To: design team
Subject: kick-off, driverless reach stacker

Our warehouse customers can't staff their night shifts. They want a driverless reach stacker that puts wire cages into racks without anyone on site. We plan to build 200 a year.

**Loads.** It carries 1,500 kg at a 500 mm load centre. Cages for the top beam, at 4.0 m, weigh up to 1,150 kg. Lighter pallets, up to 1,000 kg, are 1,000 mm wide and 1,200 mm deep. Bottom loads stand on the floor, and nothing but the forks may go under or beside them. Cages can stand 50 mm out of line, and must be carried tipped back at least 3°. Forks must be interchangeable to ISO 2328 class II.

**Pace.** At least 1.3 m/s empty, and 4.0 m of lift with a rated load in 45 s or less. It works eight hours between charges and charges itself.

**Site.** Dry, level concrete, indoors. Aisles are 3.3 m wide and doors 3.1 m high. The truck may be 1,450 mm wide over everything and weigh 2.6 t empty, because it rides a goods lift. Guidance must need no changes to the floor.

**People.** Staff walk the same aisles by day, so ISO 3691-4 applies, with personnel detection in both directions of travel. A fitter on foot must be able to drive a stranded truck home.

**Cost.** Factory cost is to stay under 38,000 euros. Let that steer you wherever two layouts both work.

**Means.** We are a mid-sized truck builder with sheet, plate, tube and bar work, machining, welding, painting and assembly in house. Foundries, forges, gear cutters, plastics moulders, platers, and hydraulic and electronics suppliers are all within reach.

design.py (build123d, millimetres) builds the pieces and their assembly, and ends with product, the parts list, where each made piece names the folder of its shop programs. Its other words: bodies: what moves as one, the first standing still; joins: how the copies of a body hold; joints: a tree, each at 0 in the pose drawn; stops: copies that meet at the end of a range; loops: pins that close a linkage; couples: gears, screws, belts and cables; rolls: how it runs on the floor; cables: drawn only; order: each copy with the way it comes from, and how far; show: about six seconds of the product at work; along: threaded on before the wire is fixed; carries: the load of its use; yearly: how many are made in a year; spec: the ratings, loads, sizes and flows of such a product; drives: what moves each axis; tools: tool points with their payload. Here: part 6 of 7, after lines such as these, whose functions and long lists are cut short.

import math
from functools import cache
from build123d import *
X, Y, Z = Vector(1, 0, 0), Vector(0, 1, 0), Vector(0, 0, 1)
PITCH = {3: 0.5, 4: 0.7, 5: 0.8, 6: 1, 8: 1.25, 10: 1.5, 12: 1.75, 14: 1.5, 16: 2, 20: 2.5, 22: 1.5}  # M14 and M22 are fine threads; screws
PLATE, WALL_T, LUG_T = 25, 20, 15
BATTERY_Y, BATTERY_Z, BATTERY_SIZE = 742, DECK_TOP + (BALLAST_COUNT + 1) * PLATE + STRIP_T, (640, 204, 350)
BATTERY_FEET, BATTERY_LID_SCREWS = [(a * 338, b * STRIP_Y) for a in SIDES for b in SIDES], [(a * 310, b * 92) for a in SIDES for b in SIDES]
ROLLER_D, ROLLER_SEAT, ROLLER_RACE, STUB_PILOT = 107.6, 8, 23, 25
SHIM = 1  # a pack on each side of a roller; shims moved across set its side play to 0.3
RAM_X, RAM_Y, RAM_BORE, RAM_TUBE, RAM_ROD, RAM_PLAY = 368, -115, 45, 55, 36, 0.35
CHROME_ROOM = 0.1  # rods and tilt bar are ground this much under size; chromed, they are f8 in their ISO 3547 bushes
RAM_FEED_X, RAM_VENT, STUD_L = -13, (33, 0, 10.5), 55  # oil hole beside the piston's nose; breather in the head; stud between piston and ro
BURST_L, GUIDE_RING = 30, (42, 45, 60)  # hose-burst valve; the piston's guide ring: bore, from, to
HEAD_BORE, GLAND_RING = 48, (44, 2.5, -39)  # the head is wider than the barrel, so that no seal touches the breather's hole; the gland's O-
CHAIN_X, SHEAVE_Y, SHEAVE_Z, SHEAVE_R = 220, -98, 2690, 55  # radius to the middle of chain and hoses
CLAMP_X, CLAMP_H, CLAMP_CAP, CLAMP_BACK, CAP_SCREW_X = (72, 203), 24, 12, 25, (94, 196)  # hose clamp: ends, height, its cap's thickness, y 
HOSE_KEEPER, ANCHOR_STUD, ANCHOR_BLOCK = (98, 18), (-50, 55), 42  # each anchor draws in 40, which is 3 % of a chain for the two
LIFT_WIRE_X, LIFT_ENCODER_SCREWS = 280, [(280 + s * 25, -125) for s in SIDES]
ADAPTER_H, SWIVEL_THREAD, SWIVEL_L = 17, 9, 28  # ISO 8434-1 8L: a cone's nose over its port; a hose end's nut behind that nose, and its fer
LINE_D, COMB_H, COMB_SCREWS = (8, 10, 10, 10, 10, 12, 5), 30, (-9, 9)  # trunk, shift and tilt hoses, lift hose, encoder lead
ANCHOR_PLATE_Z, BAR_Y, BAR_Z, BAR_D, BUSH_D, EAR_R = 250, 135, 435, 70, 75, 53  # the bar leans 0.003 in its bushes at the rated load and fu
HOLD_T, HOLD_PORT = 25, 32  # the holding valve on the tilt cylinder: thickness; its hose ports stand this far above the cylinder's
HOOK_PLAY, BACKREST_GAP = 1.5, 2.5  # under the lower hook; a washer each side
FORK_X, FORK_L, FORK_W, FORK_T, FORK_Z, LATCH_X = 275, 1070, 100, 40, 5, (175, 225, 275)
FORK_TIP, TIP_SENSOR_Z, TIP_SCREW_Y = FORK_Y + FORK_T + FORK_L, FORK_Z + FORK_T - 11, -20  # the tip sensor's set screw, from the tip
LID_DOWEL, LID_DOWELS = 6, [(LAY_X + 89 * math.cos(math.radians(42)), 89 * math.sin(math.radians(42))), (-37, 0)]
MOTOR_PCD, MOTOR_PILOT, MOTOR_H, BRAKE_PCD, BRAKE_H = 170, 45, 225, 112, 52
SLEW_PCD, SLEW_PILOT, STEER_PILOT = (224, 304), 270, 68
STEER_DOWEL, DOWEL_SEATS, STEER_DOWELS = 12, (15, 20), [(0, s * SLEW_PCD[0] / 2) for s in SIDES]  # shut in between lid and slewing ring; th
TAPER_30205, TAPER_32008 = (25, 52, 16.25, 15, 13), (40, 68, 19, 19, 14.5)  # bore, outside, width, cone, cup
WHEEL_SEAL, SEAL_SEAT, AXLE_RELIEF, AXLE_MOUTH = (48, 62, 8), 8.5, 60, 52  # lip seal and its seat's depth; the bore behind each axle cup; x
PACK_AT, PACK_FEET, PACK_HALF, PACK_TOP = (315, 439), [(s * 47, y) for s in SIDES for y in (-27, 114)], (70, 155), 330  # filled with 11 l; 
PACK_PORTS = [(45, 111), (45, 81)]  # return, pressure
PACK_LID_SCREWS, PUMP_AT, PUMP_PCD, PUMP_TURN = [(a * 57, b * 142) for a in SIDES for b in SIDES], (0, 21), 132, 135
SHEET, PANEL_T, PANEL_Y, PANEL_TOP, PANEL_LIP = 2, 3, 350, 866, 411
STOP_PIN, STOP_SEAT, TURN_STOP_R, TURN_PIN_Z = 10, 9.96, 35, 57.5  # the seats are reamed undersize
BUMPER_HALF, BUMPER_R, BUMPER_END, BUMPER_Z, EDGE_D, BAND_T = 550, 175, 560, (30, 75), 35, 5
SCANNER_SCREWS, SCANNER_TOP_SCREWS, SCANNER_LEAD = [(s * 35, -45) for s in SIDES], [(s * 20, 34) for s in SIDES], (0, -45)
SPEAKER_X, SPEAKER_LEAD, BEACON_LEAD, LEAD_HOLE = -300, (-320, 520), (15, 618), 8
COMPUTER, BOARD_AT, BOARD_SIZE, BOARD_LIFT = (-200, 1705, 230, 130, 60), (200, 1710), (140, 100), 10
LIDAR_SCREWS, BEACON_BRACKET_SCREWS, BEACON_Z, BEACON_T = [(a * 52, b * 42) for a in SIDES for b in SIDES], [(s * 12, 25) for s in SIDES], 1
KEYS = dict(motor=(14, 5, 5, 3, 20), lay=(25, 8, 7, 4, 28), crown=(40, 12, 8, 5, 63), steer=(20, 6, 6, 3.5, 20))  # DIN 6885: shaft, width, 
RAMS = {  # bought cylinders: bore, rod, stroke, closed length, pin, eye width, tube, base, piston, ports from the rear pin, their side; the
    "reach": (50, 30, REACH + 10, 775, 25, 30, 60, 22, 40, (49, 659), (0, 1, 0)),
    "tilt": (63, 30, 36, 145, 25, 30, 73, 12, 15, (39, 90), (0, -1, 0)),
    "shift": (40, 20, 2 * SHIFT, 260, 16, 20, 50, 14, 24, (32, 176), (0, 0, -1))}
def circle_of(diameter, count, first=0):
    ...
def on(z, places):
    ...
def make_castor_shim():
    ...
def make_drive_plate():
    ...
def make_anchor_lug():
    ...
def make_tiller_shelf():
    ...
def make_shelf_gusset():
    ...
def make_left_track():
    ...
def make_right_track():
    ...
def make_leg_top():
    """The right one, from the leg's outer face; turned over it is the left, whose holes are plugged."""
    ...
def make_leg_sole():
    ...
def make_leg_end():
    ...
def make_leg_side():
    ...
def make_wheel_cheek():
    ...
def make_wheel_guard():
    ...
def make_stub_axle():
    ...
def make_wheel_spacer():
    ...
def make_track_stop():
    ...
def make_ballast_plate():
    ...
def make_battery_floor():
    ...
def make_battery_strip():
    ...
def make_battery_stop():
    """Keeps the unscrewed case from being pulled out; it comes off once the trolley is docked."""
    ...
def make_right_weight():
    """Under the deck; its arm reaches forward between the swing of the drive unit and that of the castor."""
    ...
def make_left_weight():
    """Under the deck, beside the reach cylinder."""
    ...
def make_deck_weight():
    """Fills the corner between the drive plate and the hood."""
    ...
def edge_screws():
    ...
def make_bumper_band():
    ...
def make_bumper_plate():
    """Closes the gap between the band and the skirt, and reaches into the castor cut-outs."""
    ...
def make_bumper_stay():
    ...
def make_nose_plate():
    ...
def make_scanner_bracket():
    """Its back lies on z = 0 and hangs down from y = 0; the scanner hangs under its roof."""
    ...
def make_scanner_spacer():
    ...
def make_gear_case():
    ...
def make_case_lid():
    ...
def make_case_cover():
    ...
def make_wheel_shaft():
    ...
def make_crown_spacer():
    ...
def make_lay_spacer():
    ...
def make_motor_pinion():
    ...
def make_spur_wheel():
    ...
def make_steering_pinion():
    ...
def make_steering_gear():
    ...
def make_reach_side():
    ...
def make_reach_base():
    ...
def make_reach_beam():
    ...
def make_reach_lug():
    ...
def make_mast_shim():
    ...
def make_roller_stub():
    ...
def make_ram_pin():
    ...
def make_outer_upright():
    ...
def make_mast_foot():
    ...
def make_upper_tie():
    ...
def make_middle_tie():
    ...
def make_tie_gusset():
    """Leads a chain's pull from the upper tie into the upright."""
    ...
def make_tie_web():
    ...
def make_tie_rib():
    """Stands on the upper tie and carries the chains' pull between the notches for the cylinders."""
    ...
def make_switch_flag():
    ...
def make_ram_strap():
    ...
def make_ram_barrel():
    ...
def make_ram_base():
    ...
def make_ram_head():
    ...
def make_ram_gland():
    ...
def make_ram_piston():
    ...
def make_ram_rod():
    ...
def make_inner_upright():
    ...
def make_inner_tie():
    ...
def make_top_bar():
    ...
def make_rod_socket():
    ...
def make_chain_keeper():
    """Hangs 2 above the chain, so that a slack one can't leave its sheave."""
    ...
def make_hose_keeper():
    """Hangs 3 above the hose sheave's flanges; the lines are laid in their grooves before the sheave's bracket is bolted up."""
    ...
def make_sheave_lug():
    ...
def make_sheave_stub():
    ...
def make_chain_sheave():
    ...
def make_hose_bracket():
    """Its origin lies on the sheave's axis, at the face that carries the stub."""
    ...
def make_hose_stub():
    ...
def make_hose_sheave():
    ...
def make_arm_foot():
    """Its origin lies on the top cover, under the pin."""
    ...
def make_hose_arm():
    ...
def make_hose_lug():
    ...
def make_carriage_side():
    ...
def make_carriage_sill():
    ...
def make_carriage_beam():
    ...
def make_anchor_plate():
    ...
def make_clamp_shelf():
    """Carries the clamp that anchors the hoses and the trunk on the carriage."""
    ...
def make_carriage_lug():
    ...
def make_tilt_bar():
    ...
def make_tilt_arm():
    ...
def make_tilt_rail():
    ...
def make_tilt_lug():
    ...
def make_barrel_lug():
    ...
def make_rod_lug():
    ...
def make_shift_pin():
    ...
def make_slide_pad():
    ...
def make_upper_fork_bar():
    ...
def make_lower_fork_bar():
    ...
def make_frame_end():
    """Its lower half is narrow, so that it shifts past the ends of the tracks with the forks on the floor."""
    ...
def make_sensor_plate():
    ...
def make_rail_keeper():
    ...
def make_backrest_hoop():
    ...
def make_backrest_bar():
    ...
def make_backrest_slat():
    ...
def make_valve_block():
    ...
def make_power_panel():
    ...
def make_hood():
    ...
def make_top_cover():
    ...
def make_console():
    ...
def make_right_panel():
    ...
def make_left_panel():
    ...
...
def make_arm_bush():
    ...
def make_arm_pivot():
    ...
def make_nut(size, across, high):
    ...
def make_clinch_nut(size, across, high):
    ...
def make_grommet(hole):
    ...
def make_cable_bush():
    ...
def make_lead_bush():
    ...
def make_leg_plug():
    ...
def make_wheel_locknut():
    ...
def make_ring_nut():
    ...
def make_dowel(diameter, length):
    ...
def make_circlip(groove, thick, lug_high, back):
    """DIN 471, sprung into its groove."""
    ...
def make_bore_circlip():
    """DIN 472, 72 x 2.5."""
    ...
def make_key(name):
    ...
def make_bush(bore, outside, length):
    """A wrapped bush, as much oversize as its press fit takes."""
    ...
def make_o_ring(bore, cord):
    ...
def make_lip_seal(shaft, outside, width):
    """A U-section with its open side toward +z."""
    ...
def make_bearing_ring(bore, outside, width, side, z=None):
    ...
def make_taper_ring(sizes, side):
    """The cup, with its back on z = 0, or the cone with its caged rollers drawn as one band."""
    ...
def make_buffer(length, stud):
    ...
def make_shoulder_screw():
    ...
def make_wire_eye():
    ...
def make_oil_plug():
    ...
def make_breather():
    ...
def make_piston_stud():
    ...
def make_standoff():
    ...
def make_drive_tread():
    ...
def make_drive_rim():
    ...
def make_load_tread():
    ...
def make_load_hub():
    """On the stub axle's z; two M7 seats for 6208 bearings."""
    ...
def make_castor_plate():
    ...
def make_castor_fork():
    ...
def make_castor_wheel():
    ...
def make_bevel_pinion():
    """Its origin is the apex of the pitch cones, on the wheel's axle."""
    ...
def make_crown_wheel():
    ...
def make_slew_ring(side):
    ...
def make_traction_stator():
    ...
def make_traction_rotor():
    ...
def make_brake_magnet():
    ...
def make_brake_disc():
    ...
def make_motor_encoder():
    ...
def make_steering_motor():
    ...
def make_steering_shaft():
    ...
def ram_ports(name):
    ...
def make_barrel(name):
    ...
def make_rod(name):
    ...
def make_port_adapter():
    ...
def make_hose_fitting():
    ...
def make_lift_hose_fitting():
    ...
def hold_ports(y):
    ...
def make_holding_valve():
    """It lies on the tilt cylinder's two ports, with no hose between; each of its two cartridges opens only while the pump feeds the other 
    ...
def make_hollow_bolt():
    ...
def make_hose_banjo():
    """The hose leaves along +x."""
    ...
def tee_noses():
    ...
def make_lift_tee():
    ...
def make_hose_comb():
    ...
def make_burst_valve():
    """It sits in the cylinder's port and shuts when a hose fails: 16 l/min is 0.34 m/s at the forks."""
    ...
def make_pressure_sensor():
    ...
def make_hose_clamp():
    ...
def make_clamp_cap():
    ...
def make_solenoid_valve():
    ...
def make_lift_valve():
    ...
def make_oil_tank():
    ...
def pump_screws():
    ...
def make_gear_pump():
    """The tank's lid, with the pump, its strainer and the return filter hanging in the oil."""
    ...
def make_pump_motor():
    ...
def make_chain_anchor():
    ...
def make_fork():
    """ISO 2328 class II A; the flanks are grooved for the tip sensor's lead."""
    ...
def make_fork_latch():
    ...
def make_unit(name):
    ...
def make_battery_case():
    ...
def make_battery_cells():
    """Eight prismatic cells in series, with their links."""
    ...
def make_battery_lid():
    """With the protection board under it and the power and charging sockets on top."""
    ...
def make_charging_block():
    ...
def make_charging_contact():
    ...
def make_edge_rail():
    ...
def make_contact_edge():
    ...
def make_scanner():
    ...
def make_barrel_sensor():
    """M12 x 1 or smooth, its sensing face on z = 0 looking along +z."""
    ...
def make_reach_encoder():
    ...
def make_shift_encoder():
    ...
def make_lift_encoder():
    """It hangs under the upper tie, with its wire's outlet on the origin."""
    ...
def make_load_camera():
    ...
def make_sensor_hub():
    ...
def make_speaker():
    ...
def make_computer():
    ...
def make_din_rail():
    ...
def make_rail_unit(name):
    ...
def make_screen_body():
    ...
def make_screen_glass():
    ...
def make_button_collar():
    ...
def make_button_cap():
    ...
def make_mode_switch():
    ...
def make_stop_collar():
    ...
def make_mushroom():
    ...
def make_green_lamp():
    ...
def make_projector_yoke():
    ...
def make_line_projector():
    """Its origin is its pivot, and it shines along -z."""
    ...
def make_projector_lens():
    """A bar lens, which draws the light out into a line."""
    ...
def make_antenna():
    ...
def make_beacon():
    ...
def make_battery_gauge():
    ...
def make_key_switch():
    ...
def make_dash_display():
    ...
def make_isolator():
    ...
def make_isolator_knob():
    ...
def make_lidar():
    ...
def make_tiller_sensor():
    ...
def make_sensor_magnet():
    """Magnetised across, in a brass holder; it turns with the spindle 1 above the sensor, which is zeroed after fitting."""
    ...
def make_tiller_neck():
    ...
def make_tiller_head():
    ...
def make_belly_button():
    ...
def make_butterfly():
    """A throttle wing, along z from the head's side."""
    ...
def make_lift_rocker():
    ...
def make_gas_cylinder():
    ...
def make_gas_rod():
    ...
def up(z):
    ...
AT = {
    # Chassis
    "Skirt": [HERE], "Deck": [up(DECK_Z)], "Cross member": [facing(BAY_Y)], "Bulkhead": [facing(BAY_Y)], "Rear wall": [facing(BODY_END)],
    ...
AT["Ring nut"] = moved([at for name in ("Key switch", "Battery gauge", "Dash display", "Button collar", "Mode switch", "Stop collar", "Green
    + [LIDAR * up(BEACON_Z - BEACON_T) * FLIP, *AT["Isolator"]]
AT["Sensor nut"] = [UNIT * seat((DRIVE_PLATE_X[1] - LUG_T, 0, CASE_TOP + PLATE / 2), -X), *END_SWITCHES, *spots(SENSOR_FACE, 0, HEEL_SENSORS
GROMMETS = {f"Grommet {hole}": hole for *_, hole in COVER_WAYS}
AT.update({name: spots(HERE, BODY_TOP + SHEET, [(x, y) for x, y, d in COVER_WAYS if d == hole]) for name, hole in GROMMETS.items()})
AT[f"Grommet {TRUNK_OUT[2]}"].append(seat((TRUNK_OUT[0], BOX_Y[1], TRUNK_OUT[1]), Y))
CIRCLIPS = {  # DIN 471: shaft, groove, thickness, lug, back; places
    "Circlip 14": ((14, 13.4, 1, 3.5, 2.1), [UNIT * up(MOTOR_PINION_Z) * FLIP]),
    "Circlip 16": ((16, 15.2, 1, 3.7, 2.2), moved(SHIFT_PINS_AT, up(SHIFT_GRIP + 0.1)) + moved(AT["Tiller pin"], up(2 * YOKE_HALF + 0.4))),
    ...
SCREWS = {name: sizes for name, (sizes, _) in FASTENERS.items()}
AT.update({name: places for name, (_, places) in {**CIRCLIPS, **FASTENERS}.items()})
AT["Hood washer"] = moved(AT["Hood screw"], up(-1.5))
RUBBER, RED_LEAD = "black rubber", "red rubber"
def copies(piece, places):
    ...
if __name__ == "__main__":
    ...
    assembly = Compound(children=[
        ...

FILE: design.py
        *copies(make_drive_plate(), AT["Drive plate"]),  # Drive plate
        *copies(make_anchor_lug(), AT["Anchor lug"]),  # Anchor lug
        *copies(make_tiller_shelf(), AT["Tiller shelf"]),  # Tiller shelf
        *copies(make_shelf_gusset(), AT["Shelf gusset"]),  # Shelf gusset
        *copies(make_left_track(), AT["Left track"]),  # Left track
        *copies(make_right_track(), AT["Right track"]),  # Right track
        *copies(make_leg_top(), AT["Leg top"]),  # Leg top
        *copies(make_leg_sole(), AT["Leg sole"]),  # Leg sole
        *copies(make_leg_end(), AT["Leg end"]),  # Leg end
        *copies(make_leg_side(), AT["Leg side"]),  # Leg side
        *copies(make_wheel_cheek(), AT["Wheel cheek"]),  # Wheel cheek
        *copies(make_wheel_guard(), AT["Wheel guard"]),  # Wheel guard
        *copies(make_stub_axle(), AT["Stub axle"]),  # Stub axle
        *copies(make_leg_plug(), AT["Leg plug"]),  # Leg plug
        *copies(make_ballast_plate(), AT["Ballast plate"]),  # Ballast plate
        *copies(make_battery_floor(), AT["Battery floor"]),  # Battery floor
        *copies(make_battery_strip(), AT["Battery strip"]),  # Battery strip
        *copies(make_battery_stop(), AT["Battery stop"]),  # Battery stop
        *copies(make_right_weight(), AT["Right weight"]),  # Right weight
        *copies(make_left_weight(), AT["Left weight"]),  # Left weight
        *copies(make_deck_weight(), AT["Deck weight"]),  # Deck weight
        *copies(make_track_stop(), AT["Track stop"]),  # Track stop
        *copies(make_buffer(15, 12), AT["Front buffer"]),  # Front buffer
        *copies(make_buffer(25, 20), AT["Rear buffer"]),  # Rear buffer
        *copies(make_load_hub(), AT["Load wheel hub"]),  # Load wheel hub
        *copies(make_load_tread(), AT["Load wheel tread"]),  # Load wheel tread
        *copies(make_wheel_spacer(), AT["Wheel spacer"]),  # Wheel spacer
        *copies(make_wheel_locknut(), AT["Wheel locknut"]),  # Wheel locknut
        *copies(make_bearing_ring(40, 80, 18, -1), AT["Wheel bearing inner"]),  # Wheel bearing inner
        *copies(make_bearing_ring(40, 80, 18, 1), AT["Wheel bearing outer"]),  # Wheel bearing outer
        *copies(make_castor_plate(), AT["Castor plate"]),  # Castor plate
        *copies(make_castor_shim(), AT["Castor shim"]),  # Castor shim
        *copies(make_castor_fork(), AT["Castor fork"]),  # Castor fork
        *copies(make_castor_wheel(), AT["Castor wheel"]),  # Castor wheel
        *copies(make_bumper_band(), AT["Bumper band"]),  # Bumper band
        *copies(make_bumper_plate(), AT["Bumper plate"]),  # Bumper plate
        *copies(make_bumper_stay(), AT["Bumper stay"]),  # Bumper stay
        *copies(make_edge_rail(), AT["Edge rail"]),  # Edge rail
        *copies(make_contact_edge(), AT["Contact edge"]),  # Contact edge
        *copies(make_nose_plate(), AT["Nose plate"]),  # Nose plate
        *copies(make_scanner_bracket(), AT["Scanner bracket"]),  # Scanner bracket
        *copies(make_scanner(), AT["Obstacle scanner"]),  # Obstacle scanner
        *copies(make_scanner_spacer(), AT["Scanner spacer"]),  # Scanner spacer
        *copies(make_lead_bush(), AT["Lead bush"]),  # Lead bush
        *copies(make_charging_block(), AT["Charging block"]),  # Charging block
        *copies(make_charging_contact(), AT["Charging contact"]),  # Charging contact
        *copies(make_nut(8, 13, 6.8), AT["Contact nut"]),  # Contact nut
        *copies(make_gear_case(), AT["Gear case"]),  # Gear case
        *copies(make_case_lid(), AT["Case lid"]),  # Case lid
        *copies(make_case_cover(), AT["Case cover"]),  # Case cover
        *copies(make_o_ring(156, 2.5), AT["Cover O-ring"]),  # Cover O-ring
        *copies(make_oil_plug(), AT["Oil plug"]),  # Oil plug
        *copies(make_lip_seal(*WHEEL_SEAL), AT["Wheel seal"]),  # Wheel seal
        *copies(make_wheel_shaft(), AT["Wheel shaft"]),  # Wheel shaft
        *copies(make_crown_spacer(), AT["Crown spacer"]),  # Crown spacer
        *copies(make_crown_wheel(), AT["Crown wheel"]),  # Crown wheel
        *copies(make_key("crown"), AT["Crown key"]),  # Crown key
        *copies(make_taper_ring(TAPER_32008, 1), AT["Axle cup"]),  # Axle cup
        *copies(make_taper_ring(TAPER_32008, -1), AT["Axle cone"]),  # Axle cone
        *copies(make_drive_rim(), AT["Drive rim"]),  # Drive rim
        *copies(make_drive_tread(), AT["Drive tread"]),  # Drive tread
        *copies(make_bevel_pinion(), AT["Bevel pinion"]),  # Bevel pinion
        *copies(make_lay_spacer(), AT["Lay spacer"]),  # Lay spacer
        *copies(make_spur_wheel(), AT["Spur wheel"]),  # Spur wheel
        *copies(make_key("lay"), AT["Lay key"]),  # Lay key
        *copies(make_taper_ring(TAPER_30205, 1), AT["Lay cup"]),  # Lay cup
        *copies(make_taper_ring(TAPER_30205, -1), AT["Lay cone"]),  # Lay cone
        *copies(make_dowel(LID_DOWEL, 24), AT["Lid dowel"]),  # Lid dowel
        *copies(make_dowel(STEER_DOWEL, 60), AT["Steering dowel"]),  # Steering dowel
        *copies(ring(35, 25.1, SHIM, 0), AT["Pinion shim"]),  # Pinion shim
        *copies(ring(50, 40.1, SHIM, 0), AT["Crown shim"]),  # Crown shim
        *copies(make_traction_stator(), AT["Traction stator"]),  # Traction stator
        *copies(make_traction_rotor(), AT["Traction rotor"]),  # Traction rotor
        *copies(make_motor_pinion(), AT["Motor pinion"]),  # Motor pinion
        *copies(make_key("motor"), AT["Motor key"]),  # Motor key
        *copies(make_brake_magnet(), AT["Brake magnet"]),  # Brake magnet
        *copies(make_brake_disc(), AT["Brake disc"]),  # Brake disc
        *copies(make_motor_encoder(), AT["Motor encoder"]),  # Motor encoder
        *copies(make_key("steer"), AT["Shaft key"]),  # Shaft key
        *copies(make_steering_gear(), AT["Steering gear"]),  # Steering gear
        *copies(make_slew_ring(-1), AT["Slewing inner ring"]),  # Slewing inner ring
        *copies(make_slew_ring(1), AT["Slewing outer ring"]),  # Slewing outer ring
        *copies(make_steering_motor(), AT["Steering motor"]),  # Steering motor
        *copies(make_steering_shaft(), AT["Steering shaft"]),  # Steering shaft
        *copies(make_steering_pinion(), AT["Steering pinion"]),  # Steering pinion
        *copies(make_barrel_sensor(), AT["Inductive switch"]),  # Inductive switch
        *copies(make_reach_side(), AT["Reach side"]),  # Reach side
        *copies(make_reach_base(), AT["Reach base"]),  # Reach base
        *copies(make_reach_beam(), AT["Reach beam"]),  # Reach beam
        *copies(make_reach_lug(), AT["Reach lug"]),  # Reach lug
        *copies(make_roller_stub(), AT["Roller stub"]),  # Roller stub
        *copies(make_bearing_ring(45, ROLLER_D, ROLLER_RACE, -1), AT["Roller race"]),  # Roller race
        *copies(make_bearing_ring(45, ROLLER_D, ROLLER_RACE, 1, (-1, 30.7)), AT["Guide roller"]),  # Guide roller
        *copies(make_roller_shim(), AT["Roller shim"]),  # Roller shim
        *copies(make_barrel("reach"), AT["Reach barrel"]),  # Reach barrel
        *copies(make_rod("reach"), AT["Reach rod"]),  # Reach rod
        *copies(make_ram_pin(), AT["Ram pin"]),  # Ram pin
        *copies(ring(36, 25.1, SHIM, 0), AT["Ram pin shim"]),  # Ram pin shim
        *copies(make_reach_encoder(), AT["Reach encoder"]),  # Reach encoder
        *copies(make_wire_eye(), AT["Wire eye"]),  # Wire eye
        *copies(make_outer_upright(), AT["Outer upright"]),  # Outer upright
        *copies(make_mast_foot(), AT["Mast foot"]),  # Mast foot
        *copies(make_middle_tie(), AT["Middle tie"]),  # Middle tie
        *copies(make_upper_tie(), AT["Upper tie"]),  # Upper tie
        *copies(make_tie_web(), AT["Tie web"]),  # Tie web
        *copies(make_tie_rib(), AT["Tie rib"]),  # Tie rib
        *copies(make_switch_flag(), AT["Switch flag"]),  # Switch flag
        *copies(make_mast_shim(), AT["Mast shim"]),  # Mast shim
        *copies(make_tie_gusset(), AT["Tie gusset"]),  # Tie gusset
        *copies(make_ram_strap(), AT["Ram strap"]),  # Ram strap
        *copies(make_ram_base(), AT["Ram base"]),  # Ram base
        *copies(make_ram_barrel(), AT["Ram barrel"]),  # Ram barrel
        *copies(make_ram_head(), AT["Ram head"]),  # Ram head
        *copies(make_ram_gland(), AT["Ram gland"]),  # Ram gland
        *copies(make_bush(RAM_ROD, 40, 30), AT["Gland bush"]),  # Gland bush
        *copies(make_o_ring(*GLAND_RING[:2]), AT["Gland O-ring"]),  # Gland O-ring
        *copies(make_lip_seal(RAM_ROD - CHROME_ROOM, 46, 7), AT["Rod wiper"]),  # Rod wiper
        *copies(make_ram_piston(), AT["Ram piston"]),  # Ram piston
        *copies(make_lip_seal(35, RAM_BORE + 1.4, 7), AT["Piston seal"]),  # Piston seal
        *copies(make_guide_ring(), AT["Guide ring"]),  # Guide ring
        *copies(make_burst_valve(), AT["Burst valve"]),  # Burst valve
        *copies(make_ram_rod(), AT["Ram rod"]),  # Ram rod
        *copies(make_piston_stud(), AT["Piston stud"]),  # Piston stud
        *copies(make_breather(), AT["Breather"]),  # Breather
        *copies(make_lift_tee(), AT["Lift tee"]),  # Lift tee
        *copies(make_hose_clamp(), AT["Hose clamp"]),  # Hose clamp
        *copies(make_clamp_cap(), AT["Clamp cap"]),  # Clamp cap
        *copies(make_lift_encoder(), AT["Lift encoder"]),  # Lift encoder
        *copies(make_chain_anchor(), AT["Chain anchor"]),  # Chain anchor
        *copies(make_nut(16, 24, 14.8), AT["Anchor nut"]),  # Anchor nut
        *copies(make_inner_upright(), AT["Inner upright"]),  # Inner upright
        *copies(make_inner_tie(), AT["Inner tie"]),  # Inner tie
        *copies(make_top_bar(), AT["Top bar"]),  # Top bar
        *copies(make_rod_socket(), AT["Rod socket"]),  # Rod socket
        *copies(make_chain_keeper(), AT["Chain keeper"]),  # Chain keeper
        *copies(make_hose_keeper(), AT["Hose keeper"]),  # Hose keeper
        *copies(make_sheave_lug(), AT["Sheave lug"]),  # Sheave lug
        *copies(make_sheave_stub(), AT["Sheave stub"]),  # Sheave stub
        *copies(make_chain_sheave(), AT["Chain sheave"]),  # Chain sheave
        *copies(make_bearing_ring(35, 72, 27, -1), AT["Sheave bearing inner"]),  # Sheave bearing inner
        *copies(make_bearing_ring(35, 72, 27, 1), AT["Sheave bearing outer"]),  # Sheave bearing outer
        *copies(make_bore_circlip(), AT["Bore circlip"]),  # Bore circlip
        *copies(make_hose_bracket(), AT["Hose bracket"]),  # Hose bracket
        *copies(make_hose_stub(), AT["Hose stub"]),  # Hose stub
        *copies(make_hose_sheave(), AT["Hose sheave"]),  # Hose sheave
        *copies(make_arm_foot(), AT["Arm foot"]),  # Arm foot
        *copies(make_hose_arm(), AT["Hose arm"]),  # Hose arm
        *copies(make_hose_lug(), AT["Hose lug"]),  # Hose lug
        *copies(make_hose_comb(), AT["Hose comb"]),  # Hose comb
        *copies(make_arm_bush(), AT["Arm bush"]),  # Arm bush
        *copies(make_arm_pivot(), AT["Arm pivot"]),  # Arm pivot
        *copies(make_carriage_side(), AT["Carriage side"]),  # Carriage side
        *copies(make_carriage_sill(), AT["Carriage sill"]),  # Carriage sill
        *copies(make_anchor_plate(), AT["Anchor plate"]),  # Anchor plate
        *copies(make_carriage_beam(), AT["Carriage beam"]),  # Carriage beam
        *copies(make_carriage_lug(), AT["Carriage lug"]),  # Carriage lug
        *copies(make_clamp_shelf(), AT["Clamp shelf"]),  # Clamp shelf
        *copies(make_bush(BAR_D, BUSH_D, WALL_T), AT["Bar bush"]),  # Bar bush
        *copies(make_tilt_bar(), AT["Tilt bar"]),  # Tilt bar
        *copies(make_tilt_arm(), AT["Tilt arm"]),  # Tilt arm
        *copies(make_tilt_rail(), AT["Tilt rail"]),  # Tilt rail
        *copies(make_tilt_lug(), AT["Tilt lug"]),  # Tilt lug
        *copies(make_barrel_lug(), AT["Barrel lug"]),  # Barrel lug
        *copies(make_slide_pad(), AT["Slide pad"]),  # Slide pad
        *copies(make_pad_sleeve(), AT["Pad sleeve"]),  # Pad sleeve
        *copies(make_barrel("tilt"), AT["Tilt barrel"]),  # Tilt barrel
        *copies(make_rod("tilt"), AT["Tilt rod"]),  # Tilt rod
        *copies(make_holding_valve(), AT["Holding valve"]),  # Holding valve
        *copies(make_hollow_bolt(), AT["Hollow bolt"]),  # Hollow bolt
        *copies(make_barrel("shift"), AT["Shift barrel"]),  # Shift barrel
        *copies(make_rod("shift"), AT["Shift rod"]),  # Shift rod
        *copies(make_shift_pin(), AT["Shift pin"]),  # Shift pin
        *copies(ring(22, 16.1, SHIM, 0), AT["Shift pin shim"]),  # Shift pin shim
        *copies(make_upper_fork_bar(), AT["Upper fork bar"]),  # Upper fork bar
        *copies(make_lower_fork_bar(), AT["Lower fork bar"]),  # Lower fork bar
        *copies(make_frame_end(), AT["Frame end"]),  # Frame end
        *copies(make_sensor_plate(), AT["Sensor plate"]),  # Sensor plate
        *copies(make_rail_keeper(), AT["Rail keeper"]),  # Rail keeper
        *copies(make_rod_lug(), AT["Rod lug"]),  # Rod lug
        *copies(make_backrest_hoop(), AT["Backrest hoop"]),  # Backrest hoop
        *copies(make_backrest_bar(), AT["Backrest bar"]),  # Backrest bar
        *copies(make_backrest_slat(), AT["Backrest slat"]),  # Backrest slat
        *copies(ring(24, 13, BACKREST_GAP, 0), AT["Backrest washer"]),  # Backrest washer
        *copies(make_shift_encoder(), AT["Shift encoder"]),  # Shift encoder
        *copies(make_fork(), AT["Fork"]),  # Fork
        *copies(make_fork_latch(), AT["Fork latch"]),  # Fork latch
        *copies(make_barrel_sensor(), AT["Fork sensor"]),  # Fork sensor
        *copies(make_barrel_sensor(), AT["Heel sensor"]),  # Heel sensor
        *copies(make_set_screw(), AT["Sensor set screw"]),  # Sensor set screw
        *copies(make_load_camera(), AT["Load camera"]),  # Load camera
        *copies(make_sensor_hub(), AT["Sensor hub"]),  # Sensor hub
        *copies(make_oil_tank(), AT["Oil tank"]),  # Oil tank
        *copies(make_gear_pump(), AT["Gear pump"]),  # Gear pump
        *copies(make_pump_motor(), AT["Pump motor"]),  # Pump motor
        *copies(make_valve_block(), AT["Valve block"]),  # Valve block
        *copies(make_solenoid_valve(), AT["Solenoid valve"]),  # Solenoid valve
        *copies(make_lift_valve(), AT["Lift valve"]),  # Lift valve
        *copies(make_pressure_sensor(), AT["Pressure sensor"]),  # Pressure sensor
        *copies(make_hose_fitting(), AT["Hose fitting"]),  # Hose fitting
        *copies(make_lift_hose_fitting(), AT["Lift hose fitting"]),  # Lift hose fitting
        *copies(make_port_adapter(), AT["Port adapter"]),  # Port adapter
        *copies(make_hose_banjo(), AT["Hose banjo"]),  # Hose banjo
        *copies(make_power_panel(), AT["Power panel"]),  # Power panel
        *copies(make_unit("Traction controller"), AT["Traction controller"]),  # Traction controller
        *copies(make_unit("Pump controller"), AT["Pump controller"]),  # Pump controller
        *copies(make_unit("Steering controller"), AT["Steering controller"]),  # Steering controller
        *copies(make_unit("Chassis module"), AT["Chassis module"]),  # Chassis module
        *copies(make_unit("Main contactor"), AT["Main contactor"]),  # Main contactor
        *copies(make_unit("Main fuse"), AT["Main fuse"]),  # Main fuse
        *copies(make_unit("Steering fuse"), AT["Steering fuse"]),  # Steering fuse
        *copies(make_unit("Control fuse"), AT["Control fuse"]),  # Control fuse
        *copies(make_unit("Stop relay"), AT["Stop relay"]),  # Stop relay
        *copies(make_battery_case(), AT["Battery case"]),  # Battery case
        *copies(make_battery_cells(), AT["Battery cells"]),  # Battery cells
        *copies(make_battery_lid(), AT["Battery lid"]),  # Battery lid
        *copies(make_hood(), AT["Hood"]),  # Hood
        *copies(make_dowel(12, 40), AT["Hood peg"]),  # Hood peg
        *copies(make_top_cover(), AT["Top cover"]),  # Top cover
        *copies(make_console(), AT["Console"]),  # Console
        *copies(make_left_panel(), AT["Left panel"]),  # Left panel
        *copies(make_right_panel(), AT["Right panel"]),  # Right panel
        *copies(make_battery_door(), AT["Battery door"]),  # Battery door
        *copies(make_isolator(), AT["Isolator"]),  # Isolator
        *copies(make_isolator_knob(), AT["Isolator knob"]),  # Isolator knob
        *copies(make_key_switch(), AT["Key switch"]),  # Key switch
        *copies(make_battery_gauge(), AT["Battery gauge"]),  # Battery gauge
        *copies(make_dash_display(), AT["Dash display"]),  # Dash display
        *copies(make_tiller_housing(), AT["Tiller housing"]),  # Tiller housing
        *copies(make_tiller_spindle(), AT["Tiller spindle"]),  # Tiller spindle
        *copies(make_bearing_ring(25, 47, 12, -1), AT["Tiller bearing inner"]),  # Tiller bearing inner
        *copies(make_bearing_ring(25, 47, 12, 1), AT["Tiller bearing outer"]),  # Tiller bearing outer
        *copies(make_dowel(STOP_PIN, 30), AT["Turn stop"]),  # Turn stop
        *copies(make_dowel(STOP_PIN, 40), AT["Turn pin"]),  # Turn pin
        *copies(make_tiller_yoke(), AT["Tiller yoke"]),  # Tiller yoke
        *copies(make_tiller_pin(), AT["Tiller pin"]),  # Tiller pin
        *copies(make_tiller_sensor(), AT["Tiller sensor"]),  # Tiller sensor
        *copies(make_sensor_magnet(), AT["Sensor magnet"]),  # Sensor magnet
        *copies(make_tiller_stem(), AT["Tiller stem"]),  # Tiller stem
        *copies(make_stem_boss(), AT["Stem boss"]),  # Stem boss
        *copies(make_bush(16, 18, 15), AT["Stem bush"]),  # Stem bush
        *copies(make_spring_boss(), AT["Spring boss"]),  # Spring boss
        *copies(make_tiller_neck(), AT["Tiller neck"]),  # Tiller neck
        *copies(make_tiller_head(), AT["Tiller head"]),  # Tiller head
        *copies(make_belly_button(), AT["Belly button"]),  # Belly button
        *copies(make_butterfly(), AT["Butterfly"]),  # Butterfly
        *copies(make_lift_rocker(), AT["Lift rocker"]),  # Lift rocker
        *copies(make_gas_cylinder(), AT["Gas cylinder"]),  # Gas cylinder
        *copies(make_gas_rod(), AT["Gas rod"]),  # Gas rod
        *copies(make_shoulder_screw(), AT["Shoulder screw"]),  # Shoulder screw
        *copies(make_post(), AT["Post"]),  # Post
        *copies(make_cross_tube(), AT["Cross tube"]),  # Cross tube
        *copies(make_post_cap(), AT["Post cap"]),  # Post cap

        *copies(make_post_sleeve(), AT["Post sleeve"]),  # Post sleeve
        *copies(make_post_shim(), AT["Post shim"]),  # Post shim
        *copies(make_cable_bush(), AT["Cable bush"]),  # Cable bush
        *copies(make_grommet(LEAD_HOLE), AT["Lead grommet"]),  # Lead grommet
        *copies(make_speaker(), AT["Speaker"]),  # Speaker
        *copies(make_box_shell(), AT["Box shell"]),  # Box shell
        *copies(make_box_end(), AT["Box end"]),  # Box end
        *copies(make_box_gasket(), AT["Box gasket"]),  # Box gasket
        *copies(make_box_lid(), AT["Box lid"]),  # Box lid
        *copies(make_clinch_nut(6, 11, 4), AT["Clinch nut"]),  # Clinch nut
        *copies(make_clinch_nut(5, 8.7, 2), AT["Small clinch nut"]),  # Small clinch nut
        *copies(make_clinch_nut(4, 7.9, 2), AT["Lid clinch nut"]),  # Lid clinch nut
        *copies(make_lid_spacer(), AT["Lid spacer"]),  # Lid spacer
        *copies(make_roof_doubler(), AT["Roof doubler"]),  # Roof doubler
        *copies(make_screen_body(), AT["Screen body"]),  # Screen body
        *copies(make_screen_glass(), AT["Screen glass"]),  # Screen glass
        *copies(make_button_collar(), AT["Button collar"]),  # Button collar
        *copies(make_button_cap(), AT["Button cap"]),  # Button cap
        *copies(make_mode_switch(), AT["Mode switch"]),  # Mode switch
        *copies(make_stop_collar(), AT["Stop collar"]),  # Stop collar
        *copies(make_mushroom(), AT["Stop mushroom"]),  # Stop mushroom
        *copies(make_green_lamp(), AT["Green lamp"]),  # Green lamp
        *copies(make_projector_yoke(), AT["Projector yoke"]),  # Projector yoke
        *copies(make_line_projector(), AT["Line projector"]),  # Line projector
        *copies(make_projector_lens(), AT["Projector lens"]),  # Projector lens
        *copies(make_antenna(), AT["Antenna"]),  # Antenna
        *copies(make_computer(), AT["Computer"]),  # Computer
        *copies(make_io_board(), AT["IO board"]),  # IO board
        *copies(make_standoff(), AT["Board standoff"]),  # Board standoff
        *copies(make_din_rail(), AT["DIN rail"]),  # DIN rail
        *copies(make_rail_unit("Converter"), AT["Converter"]),  # Converter
        *copies(make_rail_unit("Safety controller"), AT["Safety controller"]),  # Safety controller
        *copies(make_rail_unit("Terminal row"), AT["Terminal row"]),  # Terminal row
        *copies(make_rail_unit("Network switch"), AT["Network switch"]),  # Network switch
        *copies(make_lidar_column(), AT["Lidar column"]),  # Lidar column
        *copies(make_lidar_plate(), AT["Lidar plate"]),  # Lidar plate
        *copies(make_lidar(), AT["Navigation lidar"]),  # Navigation lidar
        *copies(make_beacon_bracket(), AT["Beacon bracket"]),  # Beacon bracket
        *copies(make_beacon(), AT["Beacon lamp"]),  # Beacon lamp
        *copies(make_ring_nut(), AT["Ring nut"]),  # Ring nut
        *copies(make_nut(12, 18, 6), AT["Sensor nut"]),  # Sensor nut
        *copies(make_grommet(16), AT["Grommet 16"]),  # Grommet 16
        *copies(make_grommet(50), AT["Grommet 50"]),  # Grommet 50
        *copies(make_grommet(70), AT["Grommet 70"]),  # Grommet 70
        *copies(make_circlip(*CIRCLIPS["Circlip 14"][0][1:]), AT["Circlip 14"]),  # Circlip 14
        *copies(make_circlip(*CIRCLIPS["Circlip 16"][0][1:]), AT["Circlip 16"]),  # Circlip 16
        *copies(make_circlip(*CIRCLIPS["Circlip 20"][0][1:]), AT["Circlip 20"]),  # Circlip 20
        *copies(make_circlip(*CIRCLIPS["Circlip 25"][0][1:]), AT["Circlip 25"]),  # Circlip 25
        *copies(make_circlip(*CIRCLIPS["Circlip 35"][0][1:]), AT["Circlip 35"]),  # Circlip 35
        *copies(make_circlip(*CIRCLIPS["Circlip 40"][0][1:]), AT["Circlip 40"]),  # Circlip 40
        *copies(make_circlip(*CIRCLIPS["Circlip 45"][0][1:]), AT["Circlip 45"]),  # Circlip 45
        *copies(make_screw("Ballast bolt"), AT["Ballast bolt"]),  # Ballast bolt
        *copies(make_screw("Battery screw"), AT["Battery screw"]),  # Battery screw
        *copies(make_screw("Battery stop screw"), AT["Battery stop screw"]),  # Battery stop screw
        *copies(make_screw("Stop screw"), AT["Stop screw"]),  # Stop screw
        *copies(make_screw("Castor screw"), AT["Castor screw"]),  # Castor screw
        *copies(make_screw("Stay screw"), AT["Stay screw"]),  # Stay screw
        *copies(make_screw("Bumper bolt"), AT["Bumper bolt"]),  # Bumper bolt
        *copies(make_screw("Edge screw"), AT["Edge screw"]),  # Edge screw
        *copies(make_screw("Nose screw"), AT["Nose screw"]),  # Nose screw
        *copies(make_screw("Front bracket screw"), AT["Front bracket screw"]),  # Front bracket screw
        *copies(make_screw("Side bracket screw"), AT["Side bracket screw"]),  # Side bracket screw
        *copies(make_screw("Scanner screw"), AT["Scanner screw"]),  # Scanner screw
        *copies(make_screw("Charger screw"), AT["Charger screw"]),  # Charger screw
        *copies(make_screw("Cover bolt"), AT["Cover bolt"]),  # Cover bolt
        *copies(make_screw("Wheel bolt"), AT["Wheel bolt"]),  # Wheel bolt
        *copies(make_screw("Case screw"), AT["Case screw"]),  # Case screw
        *copies(make_screw("Ring screw"), AT["Ring screw"]),  # Ring screw
        *copies(make_screw("Slewing bolt"), AT["Slewing bolt"]),  # Slewing bolt
        *copies(make_screw("Motor screw"), AT["Motor screw"]),  # Motor screw
        *copies(make_screw("Brake screw"), AT["Brake screw"]),  # Brake screw
        *copies(make_screw("Encoder screw"), AT["Encoder screw"]),  # Encoder screw
        *copies(make_screw("Steering screw"), AT["Steering screw"]),  # Steering screw
        *copies(make_screw("Reach encoder screw"), AT["Reach encoder screw"]),  # Reach encoder screw
        *copies(make_screw("Mast bolt"), AT["Mast bolt"]),  # Mast bolt
        *copies(make_screw("Foot bolt"), AT["Foot bolt"]),  # Foot bolt
        *copies(make_screw("Strap screw"), AT["Strap screw"]),  # Strap screw
        *copies(make_screw("Rod screw"), AT["Rod screw"]),  # Rod screw
        *copies(make_screw("Tee screw"), AT["Tee screw"]),  # Tee screw
        *copies(make_screw("Clamp screw"), AT["Clamp screw"]),  # Clamp screw
        *copies(make_screw("Clamp cap screw"), AT["Clamp cap screw"]),  # Clamp cap screw
        *copies(make_screw("Lift encoder screw"), AT["Lift encoder screw"]),  # Lift encoder screw
        *copies(make_screw("Hose bracket screw"), AT["Hose bracket screw"]),  # Hose bracket screw
        *copies(make_screw("Arm foot screw"), AT["Arm foot screw"]),  # Arm foot screw
        *copies(make_screw("Comb screw"), AT["Comb screw"]),  # Comb screw
        *copies(make_screw("Strip screw"), AT["Strip screw"]),  # Strip screw
        *copies(make_screw("Shift encoder screw"), AT["Shift encoder screw"]),  # Shift encoder screw
        *copies(make_screw("Bar screw"), AT["Bar screw"]),  # Bar screw
        *copies(make_screw("Pad screw"), AT["Pad screw"]),  # Pad screw
        *copies(make_screw("Backrest bolt"), AT["Backrest bolt"]),  # Backrest bolt
        *copies(make_screw("Camera screw"), AT["Camera screw"]),  # Camera screw
        *copies(make_screw("Tank screw"), AT["Tank screw"]),  # Tank screw
        *copies(make_screw("Pack screw"), AT["Pack screw"]),  # Pack screw
        *copies(make_screw("Pump screw"), AT["Pump screw"]),  # Pump screw
        *copies(make_screw("Battery lid screw"), AT["Battery lid screw"]),  # Battery lid screw
        *copies(make_screw("Block screw"), AT["Block screw"]),  # Block screw
        *copies(make_screw("Power panel screw"), AT["Power panel screw"]),  # Power panel screw
        *copies(make_screw("Unit screw"), AT["Unit screw"]),  # Unit screw
        *copies(make_screw("Hood screw"), AT["Hood screw"]),  # Hood screw
        *copies(make_screw("Top cover screw"), AT["Top cover screw"]),  # Top cover screw
        *copies(make_screw("Console screw"), AT["Console screw"]),  # Console screw
        *copies(make_screw("Panel screw"), AT["Panel screw"]),  # Panel screw
        *copies(make_screw("Housing screw"), AT["Housing screw"]),  # Housing screw
        *copies(make_screw("Sensor screw"), AT["Sensor screw"]),  # Sensor screw
        *copies(make_screw("Neck screw"), AT["Neck screw"]),  # Neck screw
        *copies(make_screw("Post bolt"), AT["Post bolt"]),  # Post bolt
        *copies(make_screw("Speaker screw"), AT["Speaker screw"]),  # Speaker screw
        *copies(make_screw("Cap screw"), AT["Cap screw"]),  # Cap screw
        *copies(make_screw("Lid screw"), AT["Lid screw"]),  # Lid screw
        *copies(make_screw("Screen screw"), AT["Screen screw"]),  # Screen screw
        *copies(make_screw("Computer screw"), AT["Computer screw"]),  # Computer screw
        *copies(make_screw("Rail screw"), AT["Rail screw"]),  # Rail screw
        *copies(make_screw("Board screw"), AT["Board screw"]),  # Board screw
        *copies(make_screw("Column screw"), AT["Column screw"]),  # Column screw
        *copies(make_screw("Lidar screw"), AT["Lidar screw"]),  # Lidar screw
        *copies(make_screw("Projector foot screw"), AT["Projector foot screw"]),  # Projector foot screw
        *copies(make_screw("Projector clamp screw"), AT["Projector clamp screw"]),  # Projector clamp screw
        *copies(make_rubber_washer(), AT["Hood washer"]),  # Hood washer
    ])


# Materials and finishes of what is made
YELLOW, BLACK, ZINC, BRIGHT, GREY = "#e8990c paint", "#252628 paint", "zinc steel", "steel", "#5c6066 paint"
S355, S235, DC01, FREE_STEEL, C45, ALLOY, ALUMINIUM = "structural steel S355", "mild steel S235", "steel DC01", "free-cutting steel 11SMnPb30", "steel C45", "alloy steel 42CrMo4", "aluminium 6061-T6"
CHASSIS = ["Skirt", "Deck", "Cross member", "Bulkhead", "Rear wall", "Side wall", "Drive rib", "Drive plate", "Anchor lug", "Tiller shelf", "Shelf gusset",
           "Left track", "Right track", "Leg top", "Leg sole", "Leg end", "Leg side", "Wheel cheek", "Wheel guard", "Stub axle"]
REACH_FRAME = ["Reach side", "Reach base", "Reach beam", "Reach lug"]
OUTER_MAST = ["Outer upright", "Mast foot", "Middle tie", "Upper tie", "Tie web", "Tie gusset", "Tie rib", "Switch flag", "Hose lug"]
INNER_MAST = ["Inner upright", "Inner tie", "Top bar", "Rod socket", "Chain keeper", "Hose keeper", "Sheave lug", "Sheave stub"]
CARRIAGE_FRAME = ["Carriage side", "Carriage sill", "Anchor plate", "Carriage beam", "Carriage lug", "Clamp shelf"]
TILT_FRAME = ["Tilt arm", "Tilt rail", "Tilt lug", "Barrel lug"]
FORK_FRAME = ["Upper fork bar", "Lower fork bar", "Frame end", "Sensor plate", "Rail keeper", "Rod lug"]
BACKREST = ["Backrest hoop", "Backrest bar", "Backrest slat"]
MADE = [
    (S355, YELLOW, CHASSIS),
    (S355, BLACK, REACH_FRAME + OUTER_MAST + INNER_MAST + CARRIAGE_FRAME + TILT_FRAME + FORK_FRAME + ["Roller stub", "Ram base", "Ram barrel", "Ram head", "Ram strap", "Hose bracket", "Hose stub", "Tiller yoke", "Tiller spindle"]),
    (S235, BLACK, BACKREST + ["Ballast plate", "Battery floor", "Bumper band", "Bumper plate", "Bumper stay", "Post", "Post sleeve", "Cross tube", "Post cap", "Tiller stem", "Stem boss", "Spring boss", "Lidar plate", "Roof doubler", "Beacon bracket", "Arm foot", "Hose arm"]),
    (S235, YELLOW, ["Nose plate", "Right weight", "Left weight", "Deck weight", "Battery stop"]), (DC01, YELLOW, ["Left panel", "Right panel", "Battery door"]),
    (DC01, BLACK, ["Scanner bracket", "Top cover", "Box shell", "Box end", "Box lid"]),
    (S355, ZINC, ["Track stop"]), ("galvanised steel DX51D", ZINC, ["Mast shim", "Post shim", "Castor shim"]), (S355, GREY, ["Case lid", "Case cover"]), ("ductile iron", GREY, ["Gear case"]),
    (FREE_STEEL, "blackened steel", ["Wheel spacer", "Crown spacer", "Lay spacer"]),
    (ALLOY, ZINC, ["Ram pin", "Shift pin", "Tiller pin"]), (ALLOY, "chrome", ["Tilt bar"]), (C45, ZINC, ["Ram gland"]), (C45, "chrome", ["Ram rod"]), (C45, "blackened steel", ["Steering gear", "Chain sheave"]),
    (ALLOY, "blackened steel", ["Wheel shaft"]), ("case-hardening steel 16MnCr5", BRIGHT, ["Motor pinion", "Spur wheel", "Steering pinion"]), ("ductile iron", BRIGHT, ["Ram piston"]),
    (ALUMINIUM, BLACK, ["Scanner spacer", "Lidar column", "Tiller housing"]), (ALUMINIUM, "anodised aluminium", ["Valve block"]), ("aluminium 5052-H32", "aluminium", ["Power panel"]),
    ("acetal (POM)", "black plastic", ["Slide pad", "Hose sheave", "Battery strip"]), ("ABS", "#3a3a3c plastic", ["Hood"]), ("ABS", "#2a2a2c plastic", ["Console"]),
    ("foam", "black rubber", ["Box gasket"]), ("FR4", "green plastic", ["IO board"])]


def threads(d, places, way, length, male=False, pitch=None):
    return [{"male": male, "d": d, "pitch": pitch or PITCH[d], "from": list(at), "to": list(Vector(at) + way * length)} for at in places]


def stud(d, length, top=0, pitch=None):
    return threads(d, [(0, 0, top)], -Z, length, True, pitch)


def unit(name, material, *parts):
    """A bought unit and its pieces as (piece, finish, grams, threads)."""
    return {piece: {"bought": name, "material": material, "finish": finish, "grams": grams, **({"threads": more[0]} if more else {})} for piece, finish, grams, *more in parts}


def ram_unit(name, grams):
    bore, rod, stroke, _, pin, *_, side = RAMS[name]
    ports = threads(14, [at.position for at in ram_ports(name)], -Vector(side), 12.5)
    return unit(f"double-acting hydraulic cylinder {bore}/{rod} x {stroke}, built to length, eye ends for {pin} mm pins, 180 bar", "steel", (f"{name.title()} barrel", BLACK, grams[0], ports), (f"{name.title()} rod", "chrome", grams[1]))


NECK, SWIVEL, GROUND, PLASTIC = stud(22, 18), threads(14, [(0, 0, -SWIVEL_THREAD)], Z, SWIVEL_THREAD), "ground steel", "black plastic"
PIECES = {name: {"folder": name.lower().replace(" ", "_"), "material": material, "finish": finish} for material, finish, names in MADE for name in names}
PIECES["Ram head"]["threads"] = threads(52, [(0, 0, 55)], -Z, 28, pitch=1.5)
PIECES["Ram gland"]["threads"] = stud(52, 22, -4, 1.5)
PIECES.update({
    **{name: {"bought": f"{standard} M{size}x{length}"} for name, (standard, size, length) in SCREWS.items()},
    **{name: {"bought": f"shaft circlip DIN 471 {shaft} x {thick}", "material": "spring steel", "finish": "blackened steel", "grams": round(shaft * thick * back / 50, 1), "flexible": True} for name, ((shaft, _, thick, _, back), _) in CIRCLIPS.items()},
    "Nose screw": {"bought": "ISO7380 M8x16", "finish": ZINC},
    "Bore circlip": {"bought": "bore circlip DIN 472 72 x 2.5", "material": "spring steel", "finish": "blackened steel", "grams": 18, "flexible": True},
    "Anchor nut": {"bought": "ISO4032 M16"}, "Contact nut": {"bought": "ISO4032 M8"}, "Sensor nut": {"bought": "ISO4035 M12x1"}, "Clinch nut": {"bought": "CLINCH M6"}, "Small clinch nut": {"bought": "CLINCH M5"},
    "Lid clinch nut": {"bought": "CLINCH M4"},
    "Piston stud": {"bought": f"ROD M16x{STUD_L}"}, "Board standoff": {"bought": f"STANDOFF M3x{BOARD_LIFT + SHEET}"}, "Cover O-ring": {"bought": "ORING 156x2.5"}, "Gland O-ring": {"bought": "ORING {}x{}".format(*GLAND_RING)},
    "Lid dowel": {"bought": "ISO2338 6x24"}, "Steering dowel": {"bought": "ISO2338 12x60"}, "Backrest washer": {"bought": "ISO7089 M12"},
    **unit("shim ring DIN 988 25 x 35 x 1", "steel", ("Pinion shim", BRIGHT, 4)), **unit("shim ring DIN 988 40 x 50 x 1", "steel", ("Crown shim", BRIGHT, 5)),
    **unit("shim ring DIN 988 25 x 36 x 1", "steel", ("Ram pin shim", BRIGHT, 4)), **unit("shim ring DIN 988 16 x 22 x 1", "steel", ("Shift pin shim", BRIGHT, 1.4)),
    "Hood peg": {"bought": "ISO2338 12x40"}, "Sensor set screw": {"bought": "ISO4026 M4x4"},
    **unit("ball bearing 6005-2RS, 25 x 47 x 12", "bearing steel 100Cr6", ("Tiller bearing inner", GROUND, 28), ("Tiller bearing outer", GROUND, 52)),
    **unit("ball bearing 6208-2RS, 40 x 80 x 18", "bearing steel 100Cr6", ("Wheel bearing inner", GROUND, 130), ("Wheel bearing outer", GROUND, 240)),
    **unit("double-row ball bearing 3207-2RS C3, 35 x 72 x 27", "bearing steel 100Cr6", ("Sheave bearing inner", GROUND, 160), ("Sheave bearing outer", GROUND, 280)),
    **unit("tapered roller bearing ISO 355 3CD040", "bearing steel 100Cr6", ("Axle cup", GROUND, 85), ("Axle cone", GROUND, 190)),
    **unit("tapered roller bearing ISO 355 3CC025", "bearing steel 100Cr6", ("Lay cup", GROUND, 50), ("Lay cone", GROUND, 100)),
    **unit("mast guide roller bearing 45 x 107.6 x 31 with side thrust rim", "bearing steel 100Cr6", ("Roller race", GROUND, 400), ("Guide roller", BRIGHT, 1300)),
    **unit("four-point ball slewing bearing 200 x 330 x 42, sealed, with two dowel holes", "alloy steel 42CrMo4", ("Slewing inner ring", BRIGHT, 5700), ("Slewing outer ring", BRIGHT, 8600, threads(12, on(38, circle_of(SLEW_PCD[1], 8, 22.5)), -Z, 26))),
    **unit("matched bevel gear set, module 3, 9 : 50, hardened and lapped", "case-hardening steel 16MnCr5", ("Bevel pinion", BRIGHT, 510), ("Crown wheel", BRIGHT, 1900)),
    **unit("wrapped composite bush 70 x 75 x 20", "steel", ("Bar bush", "bronze", 85)), **unit("wrapped composite bush 36 x 40 x 30", "steel", ("Gland bush", "bronze", 52)),
    **unit("wrapped composite bush 16 x 18 x 15", "steel", ("Stem bush", "bronze", 6)),
    **unit("oil seal DIN 3760 A 48 x 62 x 8, nbr", "rubber NBR", ("Wheel seal", RUBBER, 20)), **unit("hydraulic rod wiper seal 36 x 46 x 7, nbr", "rubber NBR", ("Rod wiper", RUBBER, 5)),
    **unit("hydraulic piston seal 45 x 35 x 7, u-cup, polyurethane, 400 bar", "TPU", ("Piston seal", "blue plastic", 4.2)),
    "Guide ring": {"bought": "split piston guide ring 45 x 42 x 15", "material": "PTFE", "finish": "brown plastic", "grams": 7, "flexible": True},
    **unit("rubber washer 6.2 x 14 x 1.5", "rubber EPDM", ("Hood washer", RUBBER, 0.3)),
    **{name: {"bought": f"rubber grommet for a {hole} mm hole, {hole} x {hole - 4}, 2 mm panel", "material": "rubber EPDM", "finish": RUBBER, "grams": round(hole / 9, 1)} for name, hole in {**GROMMETS, "Lead grommet": LEAD_HOLE}.items()},
    **unit("rubber cable bush 16 x 12 x 10 with collar", "rubber EPDM", ("Lead bush", RUBBER, 1.5)),
    **unit("rubber cable bush 25 x 21 x 25 with collar", "rubber EPDM", ("Cable bush", RUBBER, 5)), **unit("rubber blanking plug for a 12 mm hole", "rubber EPDM", ("Leg plug", RUBBER, 1)),
    **unit("rubber buffer 30 x 15, M8 stud", "rubber NR", ("Front buffer", RUBBER, 30, stud(8, 12))), **unit("rubber buffer 30 x 25, M8 stud", "rubber NR", ("Rear buffer", RUBBER, 40, stud(8, 20))),
    **{piece: {"bought": "parallel key DIN 6885 {1} x {2} x {4}".format(*KEYS[key]), "material": C45, "finish": BRIGHT, "grams": round(math.prod(KEYS[key][k] for k in (1, 2, 4)) / 135)}
       for piece, key in (("Crown key", "crown"), ("Lay key", "lay"), ("Motor key", "motor"), ("Shaft key", "steer"))},
    **unit("locknut KMK 7, M35 x 1.5, with locking insert and grub screw", "steel", ("Wheel locknut", BRIGHT, 80, threads(35, [(0, 0, 0)], Z, 9, pitch=1.5))), **unit("ring nut M22 x 1.5", "PA6", ("Ring nut", PLASTIC, 2, threads(22, [(0, 0, 0)], Z, 6))),
    **unit("shoulder screw ISO 7379 8 x 8, M6", "steel", ("Shoulder screw", "blackened steel", 10, stud(6, 9.5))), **unit("eye screw M6", "steel", ("Wire eye", ZINC, 14, stud(6, 11))),
    **unit("screw plug DIN 908 M14 x 1.5 with sealing ring", "steel", ("Oil plug", ZINC, 22, stud(14, 12))),
    **unit("sintered bronze breather M5", "brass", ("Breather", "brass", 3, stud(5, 6))), **unit("shim ring DIN 988 45 x 55 x 1", "steel", ("Roller shim", BRIGHT, 6)),
    **unit("steel spacer sleeve 6.4 x 9 x 3.5", "steel", ("Pad sleeve", ZINC, 0.9)), **unit("steel spacer washer 4.3 x 8 x 2", "steel", ("Lid spacer", ZINC, 0.6)),
    **unit("hardened dowel pin 10 m6 x 30, steel, ISO 8734", "hardened steel", ("Turn stop", GROUND, 18)), **unit("hardened dowel pin 10 m6 x 40, steel, ISO 8734", "hardened steel", ("Turn pin", GROUND, 24)),
    **unit("drive wheel 230 x 75, polyurethane on cast iron", "cast iron", ("Drive rim", GREY, 4200), ("Drive tread", "#7a2a18 plastic", 1150)),
    **unit("load wheel 210 x 85, polyurethane on cast iron", "cast iron", ("Load wheel hub", GREY, 5600), ("Load wheel tread", "#7a2a18 plastic", 1180)),
    **unit("sprung swivel castor 140 x 60, 500 kg, spring 300 N at running height and 30 N/mm, bump stop after 12 mm", "steel", ("Castor plate", BLACK, 1900), ("Castor fork", BLACK, 2100), ("Castor wheel", "#30302e plastic", 2300)),
    **unit("AC traction motor 24 V 1.6 kW 3000 rpm", "steel", ("Traction stator", BLACK, 13500, threads(6, on(MOTOR_H, circle_of(BRAKE_PCD, 3, 90)), -Z, 18)), ("Traction rotor", BRIGHT, 6400)),
    **unit("spring-applied brake 24 V 40 W 25 N m", "steel", ("Brake magnet", ZINC, 3300, threads(4, on(BRAKE_H, circle_of(74, 2)), -Z, 10)), ("Brake disc", GREY, 350)),
    **unit("hollow-shaft safety encoder 5 V, 1024 lines, PL d, two isolated outputs", "aluminium", ("Motor encoder", "aluminium", 180)),
    **unit("servo motor 24 V 400 W with 45 : 1 planetary reducer and absolute encoder", "steel", ("Steering motor", BLACK, 4300), ("Steering shaft", BRIGHT, 900)),
    **ram_unit("reach", (6500, 4900)), **ram_unit("tilt", (1900, 1050)), **ram_unit("shift", (1650, 820)),
    **unit("hydraulic power pack 24 V 3 kW, 11 l/min at 140 bar, relief valve 160 bar, 13 l tank", "steel", ("Oil tank", GREY, 8000, threads(6, on(PACK_TOP, PACK_LID_SCREWS), -Z, 16) + threads(8, on(0, PACK_FEET), Z, 18)),
           ("Gear pump", "aluminium", 6100, threads(14, on(24, PACK_PORTS), -Z, 13) + threads(8, on(24, pump_screws()), -Z, 18)), ("Pump motor", BLACK, 10500)),
    **unit("proportional 4/3 cartridge solenoid valve, closed centre, two coils 24 V 18 W, M22 x 1.5, 210 bar", "steel", ("Solenoid valve", BLACK, 640, stud(22, 14))),
    **unit("proportional 3/3 cartridge solenoid seat valve, raise, hold and lower, two coils 24 V 18 W, manual lowering, M22 x 1.5, 210 bar", "steel", ("Lift valve", BLACK, 680, stud(22, 14))),
    **unit("dual counterbalance valve for closed-centre spools, cylinder-mounted, with hollow bolts and sealing rings, set to 170 bar, 350 bar", "steel",
           ("Holding valve", ZINC, 900, threads(14, on(HOLD_T, hold_ports(HOLD_PORT)), -Z, 13)), ("Hollow bolt", ZINC, 50, stud(14, 11, -HOLD_T))),
    **unit("straight stud adapter ISO 8434-1 8L, M14 x 1.5 with sealing ring, 315 bar", "steel", ("Port adapter", ZINC, 35, stud(14, 11) + stud(14, 10, ADAPTER_H))),
    **unit("crimped hose fitting for 10 mm thermoplastic hose, 8L cone with O-ring and swivel nut M14 x 1.5", "steel", ("Hose fitting", ZINC, 40, SWIVEL)),
    **unit("crimped hose fitting for 12 mm thermoplastic hose, 8L cone with O-ring and swivel nut M14 x 1.5", "steel", ("Lift hose fitting", ZINC, 48, SWIVEL)),
    **unit("banjo hose fitting for 10 mm thermoplastic hose, M14 x 1.5 with sealing rings", "steel", ("Hose banjo", ZINC, 100, stud(14, 11))),
    **unit("hose-burst valve M14 x 1.5, closes at 16 l/min, 350 bar", "steel", ("Burst valve", ZINC, 65, stud(14, 11) + threads(14, [(0, 0, BURST_L)], -Z, 13))),
    **unit("pressure transmitter 0 to 250 bar, 24 V, two channels, M14 x 1.5 with sealing ring", "stainless steel 304", ("Pressure sensor", BRIGHT, 80, stud(14, 11))),
    **unit("hydraulic tee block with three 8L cones", "steel", ("Lift tee", ZINC, 400, [t for at in tee_noses() for t in threads(14, [at.position], -at.z_axis.direction, 10, True)])),
    **unit("two-part hose clamp block, 1 x 8 and 4 x 10, two M6 brass inserts", "PA6-GF30", ("Hose clamp", PLASTIC, 135, threads(6, [(x, 0, CLAMP_H / 2) for x in CAP_SCREW_X], Y, 16)), ("Clamp cap", PLASTIC, 45)),
    **unit("snap-in hose comb for 7 lines, two M5 brass inserts", "PA6-GF30", ("Hose comb", PLASTIC, 120, threads(5, [(0, 0, z) for z in COMB_SCREWS], X, 15))),
    **unit("flanged plain bush 10 x 12 x 9", "sintered bronze", ("Arm bush", "bronze", 3)), **unit("shoulder screw ISO 7379 10 x 10, M8", "steel", ("Arm pivot", "blackened steel", 20, stud(8, 13))),
    **unit("leaf chain anchor bolt M16 for BL534", "steel", ("Chain anchor", "blackened steel", 355, stud(16, ANCHOR_STUD[1] - ANCHOR_STUD[0], ANCHOR_STUD[1]))),
    **unit("forged fork ISO 2328 class 2A, 100 x 40 x 1070, with latch pin, machined for a tip sensor", "steel", ("Fork", BLACK, 43000, threads(4, [(0, FORK_TIP + TIP_SCREW_Y, FORK_Z + FORK_T)], -Z, 5)), ("Fork latch", ZINC, 75)),
    **unit("lithium iron phosphate battery 24 V 180 Ah with protection board and thermistors", "steel", ("Battery case", BLACK, 27000, threads(6, on(BATTERY_SIZE[2], BATTERY_LID_SCREWS), -Z, 16)), ("Battery cells", "blue plastic", 45000), ("Battery lid", BLACK, 6500)),
    **unit("charging contact plate 24 V 100 A", "PA6", ("Charging block", PLASTIC, 170), ("Charging contact", "copper", 100, stud(8, 14, -22))),
    **unit("AC traction controller 24 V 200 A, CAN, with brake output and two-channel safe torque off", "aluminium", ("Traction controller", "aluminium", 1500)), **unit("pump motor controller 24 V 250 A, CAN", "aluminium", ("Pump controller", "aluminium", 1100)),
    **unit("steering servo drive 24 V 50 A, CAN", "aluminium", ("Steering controller", "aluminium", 550)), **unit("safety I/O module 24 V, CAN, with OSSD and contact edge inputs and valve outputs, 24 sockets", "PA6", ("Chassis module", PLASTIC, 500)),
    **unit("main contactor 24 V 250 A with mirror contact", "PA6", ("Main contactor", PLASTIC, 480)), **unit("fuse holder with 250 A fuse", "PA6", ("Main fuse", PLASTIC, 140)),
    **unit("fuse holder with 50 A fuse", "PA6", ("Steering fuse", PLASTIC, 70)), **unit("fuse holder with 15 A fuse", "PA6", ("Control fuse", PLASTIC, 70)),
    **unit("safety relay 24 V with force-guided contacts, 4 NO and 1 NC, 6 A", "PA6", ("Stop relay", "yellow plastic", 110)),
    **unit("battery isolator switch 250 A with red knob", "PA6", ("Isolator", PLASTIC, 450, stud(22, 9, 9)), ("Isolator knob", "red plastic", 30)),
    **unit("safety contact edge 35 x 45 on aluminium rail, 8k2", "rubber EPDM", ("Edge rail", BLACK, 1500, [t for at in edge_screws() for t in threads(5, [(at * up(-BAND_T)).position], -at.z_axis.direction, 7)]), ("Contact edge", RUBBER, 1900)),
    **unit("safety laser scanner 24 V 4 W, 270 degrees, IEC 61496-3, PL d, switched fields to 4 m, two OSSD outputs", "PC", ("Obstacle scanner", PLASTIC, 250, threads(4, [(x, -PANEL_T, z) for x, z in SCANNER_TOP_SCREWS], -Y, 10))),
    **unit("navigation lidar 24 V 10 W, 360 degrees", "aluminium", ("Navigation lidar", PLASTIC, 900, threads(5, on(0, LIDAR_SCREWS), Z, 12) + threads(5, [(x, 55, z) for x, z in BEACON_BRACKET_SCREWS], -Y, 10))),
    **unit("inductive proximity sensor M12 x 1, 24 V", "brass", ("Inductive switch", "nickel", 25, stud(12, 35, pitch=1))), **unit("photoelectric sensor M12 x 1, 24 V", "brass", ("Heel sensor", "nickel", 25, stud(12, 35, pitch=1))),
    **unit("photoelectric sensor 24 V, smooth 12 mm barrel, with M8 plug", "stainless steel 304", ("Fork sensor", BRIGHT, 20)),
    **unit("draw-wire encoder 1 m, 24 V, CAN", "aluminium", ("Reach encoder", "aluminium", 450)), **unit("draw-wire encoder 0.3 m, 24 V, IO-Link", "aluminium", ("Shift encoder", "aluminium", 250)),
    **unit("draw-wire encoder 3 m, 24 V, CAN", "aluminium", ("Lift encoder", BLACK, 900, threads(6, [(x - LIFT_WIRE_X, y - SHEAVE_Y + SHEAVE_R, 0) for x, y in LIFT_ENCODER_SCREWS], -Z, 14))),
    **unit("3D load camera 24 V 8 W, Ethernet", "aluminium", ("Load camera", PLASTIC, 450)), **unit("sensor hub with Ethernet switch, fed by PoE, 24 V IO-Link ports and tilt sensor", "PA6", ("Sensor hub", PLASTIC, 220)),
    **unit("voice alarm speaker 24 V 10 W", "ABS", ("Speaker", PLASTIC, 450)), **unit("fanless navigation computer 24 V 40 W, Ethernet and two CAN ports", "aluminium", ("Computer", "aluminium", 1700)),
    **unit("top hat rail EN 60715 35 x 7.5", "steel", ("DIN rail", ZINC, 190)), **unit("isolated converter 24 V to 24 V 240 W with rail clip", "aluminium", ("Converter", "aluminium", 650)),
    **unit("safety controller 24 V, PL d, speed monitor, feedback inputs and three relay outputs, with rail clip", "PC", ("Safety controller", "yellow plastic", 400)), **unit("fused terminal row, 16 poles, with rail clip", "PA6", ("Terminal row", "grey plastic", 250)),
    **unit("Ethernet switch with PoE port and Wi-Fi client 24 V 6 W, with rail clip", "aluminium", ("Network switch", "aluminium", 450)),
